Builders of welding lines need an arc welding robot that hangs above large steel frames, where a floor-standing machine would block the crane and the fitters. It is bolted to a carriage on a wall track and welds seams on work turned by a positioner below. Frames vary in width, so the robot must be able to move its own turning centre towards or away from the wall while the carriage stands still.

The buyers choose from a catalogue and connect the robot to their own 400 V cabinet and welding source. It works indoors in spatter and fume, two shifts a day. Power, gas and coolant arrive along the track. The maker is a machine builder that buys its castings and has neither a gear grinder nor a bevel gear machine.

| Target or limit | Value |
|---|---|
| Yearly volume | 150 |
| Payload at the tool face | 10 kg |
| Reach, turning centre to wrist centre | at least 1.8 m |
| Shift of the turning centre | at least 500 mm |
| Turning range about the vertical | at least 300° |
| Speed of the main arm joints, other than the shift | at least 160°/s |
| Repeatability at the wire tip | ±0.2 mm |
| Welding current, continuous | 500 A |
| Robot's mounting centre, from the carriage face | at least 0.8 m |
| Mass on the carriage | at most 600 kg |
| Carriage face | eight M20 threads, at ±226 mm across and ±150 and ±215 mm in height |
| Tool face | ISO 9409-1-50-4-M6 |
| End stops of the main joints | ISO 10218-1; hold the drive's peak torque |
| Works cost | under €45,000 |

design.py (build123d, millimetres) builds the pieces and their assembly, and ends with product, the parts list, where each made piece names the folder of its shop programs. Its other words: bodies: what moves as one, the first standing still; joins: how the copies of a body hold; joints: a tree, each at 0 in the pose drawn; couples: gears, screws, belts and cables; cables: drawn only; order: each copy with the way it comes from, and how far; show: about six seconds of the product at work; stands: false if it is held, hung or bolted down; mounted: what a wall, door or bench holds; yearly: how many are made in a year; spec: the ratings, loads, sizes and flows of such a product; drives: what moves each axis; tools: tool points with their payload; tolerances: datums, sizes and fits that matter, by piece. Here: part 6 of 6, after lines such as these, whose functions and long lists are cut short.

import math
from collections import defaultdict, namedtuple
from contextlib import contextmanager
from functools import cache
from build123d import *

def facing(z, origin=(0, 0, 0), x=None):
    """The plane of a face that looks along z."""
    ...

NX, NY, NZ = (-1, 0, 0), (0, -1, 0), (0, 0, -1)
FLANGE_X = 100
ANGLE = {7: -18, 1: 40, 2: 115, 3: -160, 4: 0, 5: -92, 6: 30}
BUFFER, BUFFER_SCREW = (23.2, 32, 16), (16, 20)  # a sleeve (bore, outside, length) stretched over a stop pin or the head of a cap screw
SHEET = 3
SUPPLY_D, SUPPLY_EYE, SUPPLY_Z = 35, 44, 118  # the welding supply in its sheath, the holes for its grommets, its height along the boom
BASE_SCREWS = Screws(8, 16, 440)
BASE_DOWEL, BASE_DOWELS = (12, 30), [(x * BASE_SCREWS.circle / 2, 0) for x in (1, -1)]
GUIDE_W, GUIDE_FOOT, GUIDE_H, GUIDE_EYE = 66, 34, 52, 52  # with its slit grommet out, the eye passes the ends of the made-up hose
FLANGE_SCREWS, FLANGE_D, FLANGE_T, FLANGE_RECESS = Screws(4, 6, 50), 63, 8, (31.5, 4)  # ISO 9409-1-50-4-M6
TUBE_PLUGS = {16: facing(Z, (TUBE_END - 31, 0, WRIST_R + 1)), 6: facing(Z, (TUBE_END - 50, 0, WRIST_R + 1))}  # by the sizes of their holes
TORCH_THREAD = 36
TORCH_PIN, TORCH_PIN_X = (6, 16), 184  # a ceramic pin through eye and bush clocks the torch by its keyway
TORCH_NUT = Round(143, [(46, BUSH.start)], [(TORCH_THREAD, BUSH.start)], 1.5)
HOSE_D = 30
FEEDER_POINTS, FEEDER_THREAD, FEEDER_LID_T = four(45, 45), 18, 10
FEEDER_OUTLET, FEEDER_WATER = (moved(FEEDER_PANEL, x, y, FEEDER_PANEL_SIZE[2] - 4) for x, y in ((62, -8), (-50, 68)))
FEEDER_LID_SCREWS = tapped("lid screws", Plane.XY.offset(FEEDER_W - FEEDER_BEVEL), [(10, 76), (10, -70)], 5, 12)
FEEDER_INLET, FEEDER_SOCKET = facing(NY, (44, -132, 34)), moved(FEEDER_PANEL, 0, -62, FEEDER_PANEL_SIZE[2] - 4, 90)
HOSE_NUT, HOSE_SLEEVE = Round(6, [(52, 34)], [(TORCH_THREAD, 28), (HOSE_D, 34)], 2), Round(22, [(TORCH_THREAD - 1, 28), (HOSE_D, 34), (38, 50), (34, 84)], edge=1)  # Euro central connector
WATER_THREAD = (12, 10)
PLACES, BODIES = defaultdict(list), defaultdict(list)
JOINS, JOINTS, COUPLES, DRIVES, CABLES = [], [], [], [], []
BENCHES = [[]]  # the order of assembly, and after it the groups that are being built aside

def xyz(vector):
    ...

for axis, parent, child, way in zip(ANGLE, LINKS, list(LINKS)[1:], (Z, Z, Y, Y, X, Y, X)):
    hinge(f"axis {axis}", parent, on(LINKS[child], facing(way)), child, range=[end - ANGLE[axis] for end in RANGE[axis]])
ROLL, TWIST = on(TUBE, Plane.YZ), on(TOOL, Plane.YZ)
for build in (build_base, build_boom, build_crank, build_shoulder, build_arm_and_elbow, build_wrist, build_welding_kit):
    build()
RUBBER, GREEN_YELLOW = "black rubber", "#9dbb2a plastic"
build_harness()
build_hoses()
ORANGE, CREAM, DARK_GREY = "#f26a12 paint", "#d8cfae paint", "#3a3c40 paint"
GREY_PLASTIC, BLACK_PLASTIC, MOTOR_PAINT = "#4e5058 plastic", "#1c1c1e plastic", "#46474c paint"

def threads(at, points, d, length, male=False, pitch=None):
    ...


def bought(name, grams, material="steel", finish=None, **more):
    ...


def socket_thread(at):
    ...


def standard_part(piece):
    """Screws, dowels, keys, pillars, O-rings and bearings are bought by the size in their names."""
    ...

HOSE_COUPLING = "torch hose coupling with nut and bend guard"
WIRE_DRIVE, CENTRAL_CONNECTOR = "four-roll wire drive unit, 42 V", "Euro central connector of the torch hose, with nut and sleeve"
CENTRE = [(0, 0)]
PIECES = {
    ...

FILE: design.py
    "Hose end": bought(HOSE_COUPLING, 260, "PA6", BLACK_PLASTIC, threads=threads(Plane.XY.offset(TORCH_NUT.start), CENTRE, TORCH_THREAD, 16, pitch=1.5)),
    "Bend guard": bought(HOSE_COUPLING, 120, "rubber", "black rubber"),
    "Torch pin": bought("zirconia locating pin {} x {}".format(*TORCH_PIN), 2.7, "ceramic", "white plastic"),
    "Stop buffer": bought("polyurethane buffer sleeve {} x {} x {}, 90 Shore A".format(*BUFFER), 7, "TPU", RUBBER),
    **{f"Hole plug {d}": bought(f"push-in hole plug {d}, black", round(d**2 / 160, 1), "LDPE", BLACK_PLASTIC) for d in TUBE_PLUGS},
    "Hose grommet": bought(f"slit rubber grommet {HOSE_D + 2} x {GUIDE_EYE} x {SHEET}", 17, "rubber", "black rubber"),
    "Lid grommet": bought(f"rubber grommet {SUPPLY_D + 1} x {SUPPLY_EYE} x {SHEET}", 10, "rubber", "black rubber"),
    "Wire drive": bought(WIRE_DRIVE, 6780, "steel", DARK_GREY, threads=[
        *threads(facing(NZ), FEEDER_POINTS, 8, FEEDER_THREAD),
        *threads(FEEDER_LID_SCREWS.at, FEEDER_LID_SCREWS.points, FEEDER_LID_SCREWS.m, FEEDER_LID_SCREWS.depth),
        *socket_thread(FEEDER_SOCKET),
        *threads(FEEDER_OUTLET.offset(HOSE_SLEEVE.start), CENTRE, TORCH_THREAD, 16, True, 1.5),
        *threads(FEEDER_WATER, CENTRE, *WATER_THREAD, pitch=1),
    ]),
    "Wire drive lid": bought(WIRE_DRIVE, 650, "ABS", "#6a6c70 plastic"),
    "Water coupling": bought("coolant quick coupling DN 5, M12 x 1", 70, "brass", "steel", threads=threads(Plane.XY, CENTRE, *WATER_THREAD, True, 1)),

    "Hose nut": bought(CENTRAL_CONNECTOR, 40, "PA6", "#a3261f plastic", threads=threads(facing(NZ, (0, 0, HOSE_NUT.start)), CENTRE, TORCH_THREAD, 16, pitch=1.5)),
    "Hose sleeve": bought(CENTRAL_CONNECTOR, 140, "aluminium"),
}

WELD_CYCLE = [  # axes 7, 1, 2, 3, 4, 5, 6
    ((0, -20.5, 4.7, -8.7, -11, 5.3, 20), 1.4, True),  # along the first seam
    ((85, -120, -18, 52, 35, -12, 40), 1.1, False),  # up, while the eccentric axis carries the arm across
    ((172, -198, -6.1, 15.8, 0.5, 0, 20), 1.1, False),
    ((172, -182, -6.8, 16.7, 10, 0, 5), 1.4, True),  # back along the second seam
    ((85, -75, 6, 20, -15, 25, 15), 0.9, False),
    ((0, 0, 0, 0, 0, 0, 0), 1, False),
]

product = {
    "name": "Overhead-mounted seven-axis arc welding robot",
    "yearly": 150,
    "pieces": {name: PIECES.get(name) or standard_part(name) for name in PLACES},
    "bodies": dict(BODIES),
    # Screws go in with thread locker, and plugs and the covers of the wrist with sealant; neither is listed as a join
    "joins": JOINS,  # glue: retaining compound, which takes the play out of a keyed or hexagon hub and holds slid-on bearing rings, the plain stop pins and the torch pin; adhesive under trough and rating plate
    "joints": JOINTS,
    "couples": COUPLES,  # rotor 5 also follows axis 4, and input 6 axis 5; each names one joint
    "drives": DRIVES,  # motor 6 turns with both axis 4 and axis 5; "with" names one
    "tools": [{"on": "Spindle-1", "at": xyz(TWIST.offset(FLANGE_X).origin), "payload_kg": 10}],
    # Supply, from the controller's cabinet through the two connectors on the base:
    #   560 V DC link (from 400 V three-phase, 5 kVA): one servo driver for each axis, 27 A peak for motors 7, 1 and 2, 15 A for motor 3, 4 A for motors 4, 5 and 6.
    #   24 V, 2.9 A, fused at 4 A: the brake board in the base, whose five outputs release brakes 7, 1, 2, 3 and, together, 4 to 6 through the brake cores of the power cables; a suppressor diode lets each set quickly.
    #   5 V, 1 A: the encoders, each on its driver's feedback input, with the motor's thermistor.
    #   42 V, 5 A, from the welding source: the wire drive, through its lead in the sheath of the welding supply.
    # Motors 7, 1 and 2 each have a power cable (10 mm) and a feedback cable (7 mm). A thicker pair runs to the distributor in the elbow, and leads go from there to motors 3 to 6:
    #   power, 14 mm: 4 x 1.5 mm2 for motor 3 and earth, 9 x 0.5 for the wrist motors, 4 x 0.5 for the brakes; feedback, 11 mm: 10 screened pairs of 0.14 mm2.
    # Earth: a green and yellow lead to a stud of its own in the base, a core in each power cable to its motor's case and so to the link that carries it, and two more leads, tied into the harness, to studs in the crank and the pivot arm.
    # The collision sensor's lead plugs into the hose's handle and runs in the hose and the wire drive's lead to the cabinet's two-channel stop circuit, which, like the stop buttons there, cuts the drivers, the release signals and the 24 V of the brakes.
    # The coolant flow switch is supplied loose, for the return at the cooler; its contact opens the release of the welding source when the flow fails.
    # The brake leads are drawn only as far as the connector, where they join the power cables
    "cables": CABLES,
    "order": BENCHES[0],
    "show": [{"move": {f"axis {axis}": turn for axis, turn in zip(ANGLE, pose)}, "seconds": seconds, "steady": welding} for pose, seconds, welding in WELD_CYCLE],
    "tolerances": {
        piece: {"features": [{"at": [x, y, 10], "d": BASE_DOWEL[0], "size": "H7", "position": zone} for x, y in BASE_DOWELS]}
        for piece, zone in (("Base", 0.06), ("Boom mount", 0.15))
    },
    "stands": False,
    "mounted": ["Boom back-1", *(name for name in BODIES["base"] if "M20" in name)],
    "spec": {
        "grams": 515000,  # an estimate: 235 kg for six axes, 100 kg for the seventh, 180 kg for boom, wire drive and torch
        "mates": [["Spindle-1", f"PCD {FLANGE_SCREWS.circle}"], ["Base-1", f"PCD {BASE_SCREWS.circle}"]],
    },
}
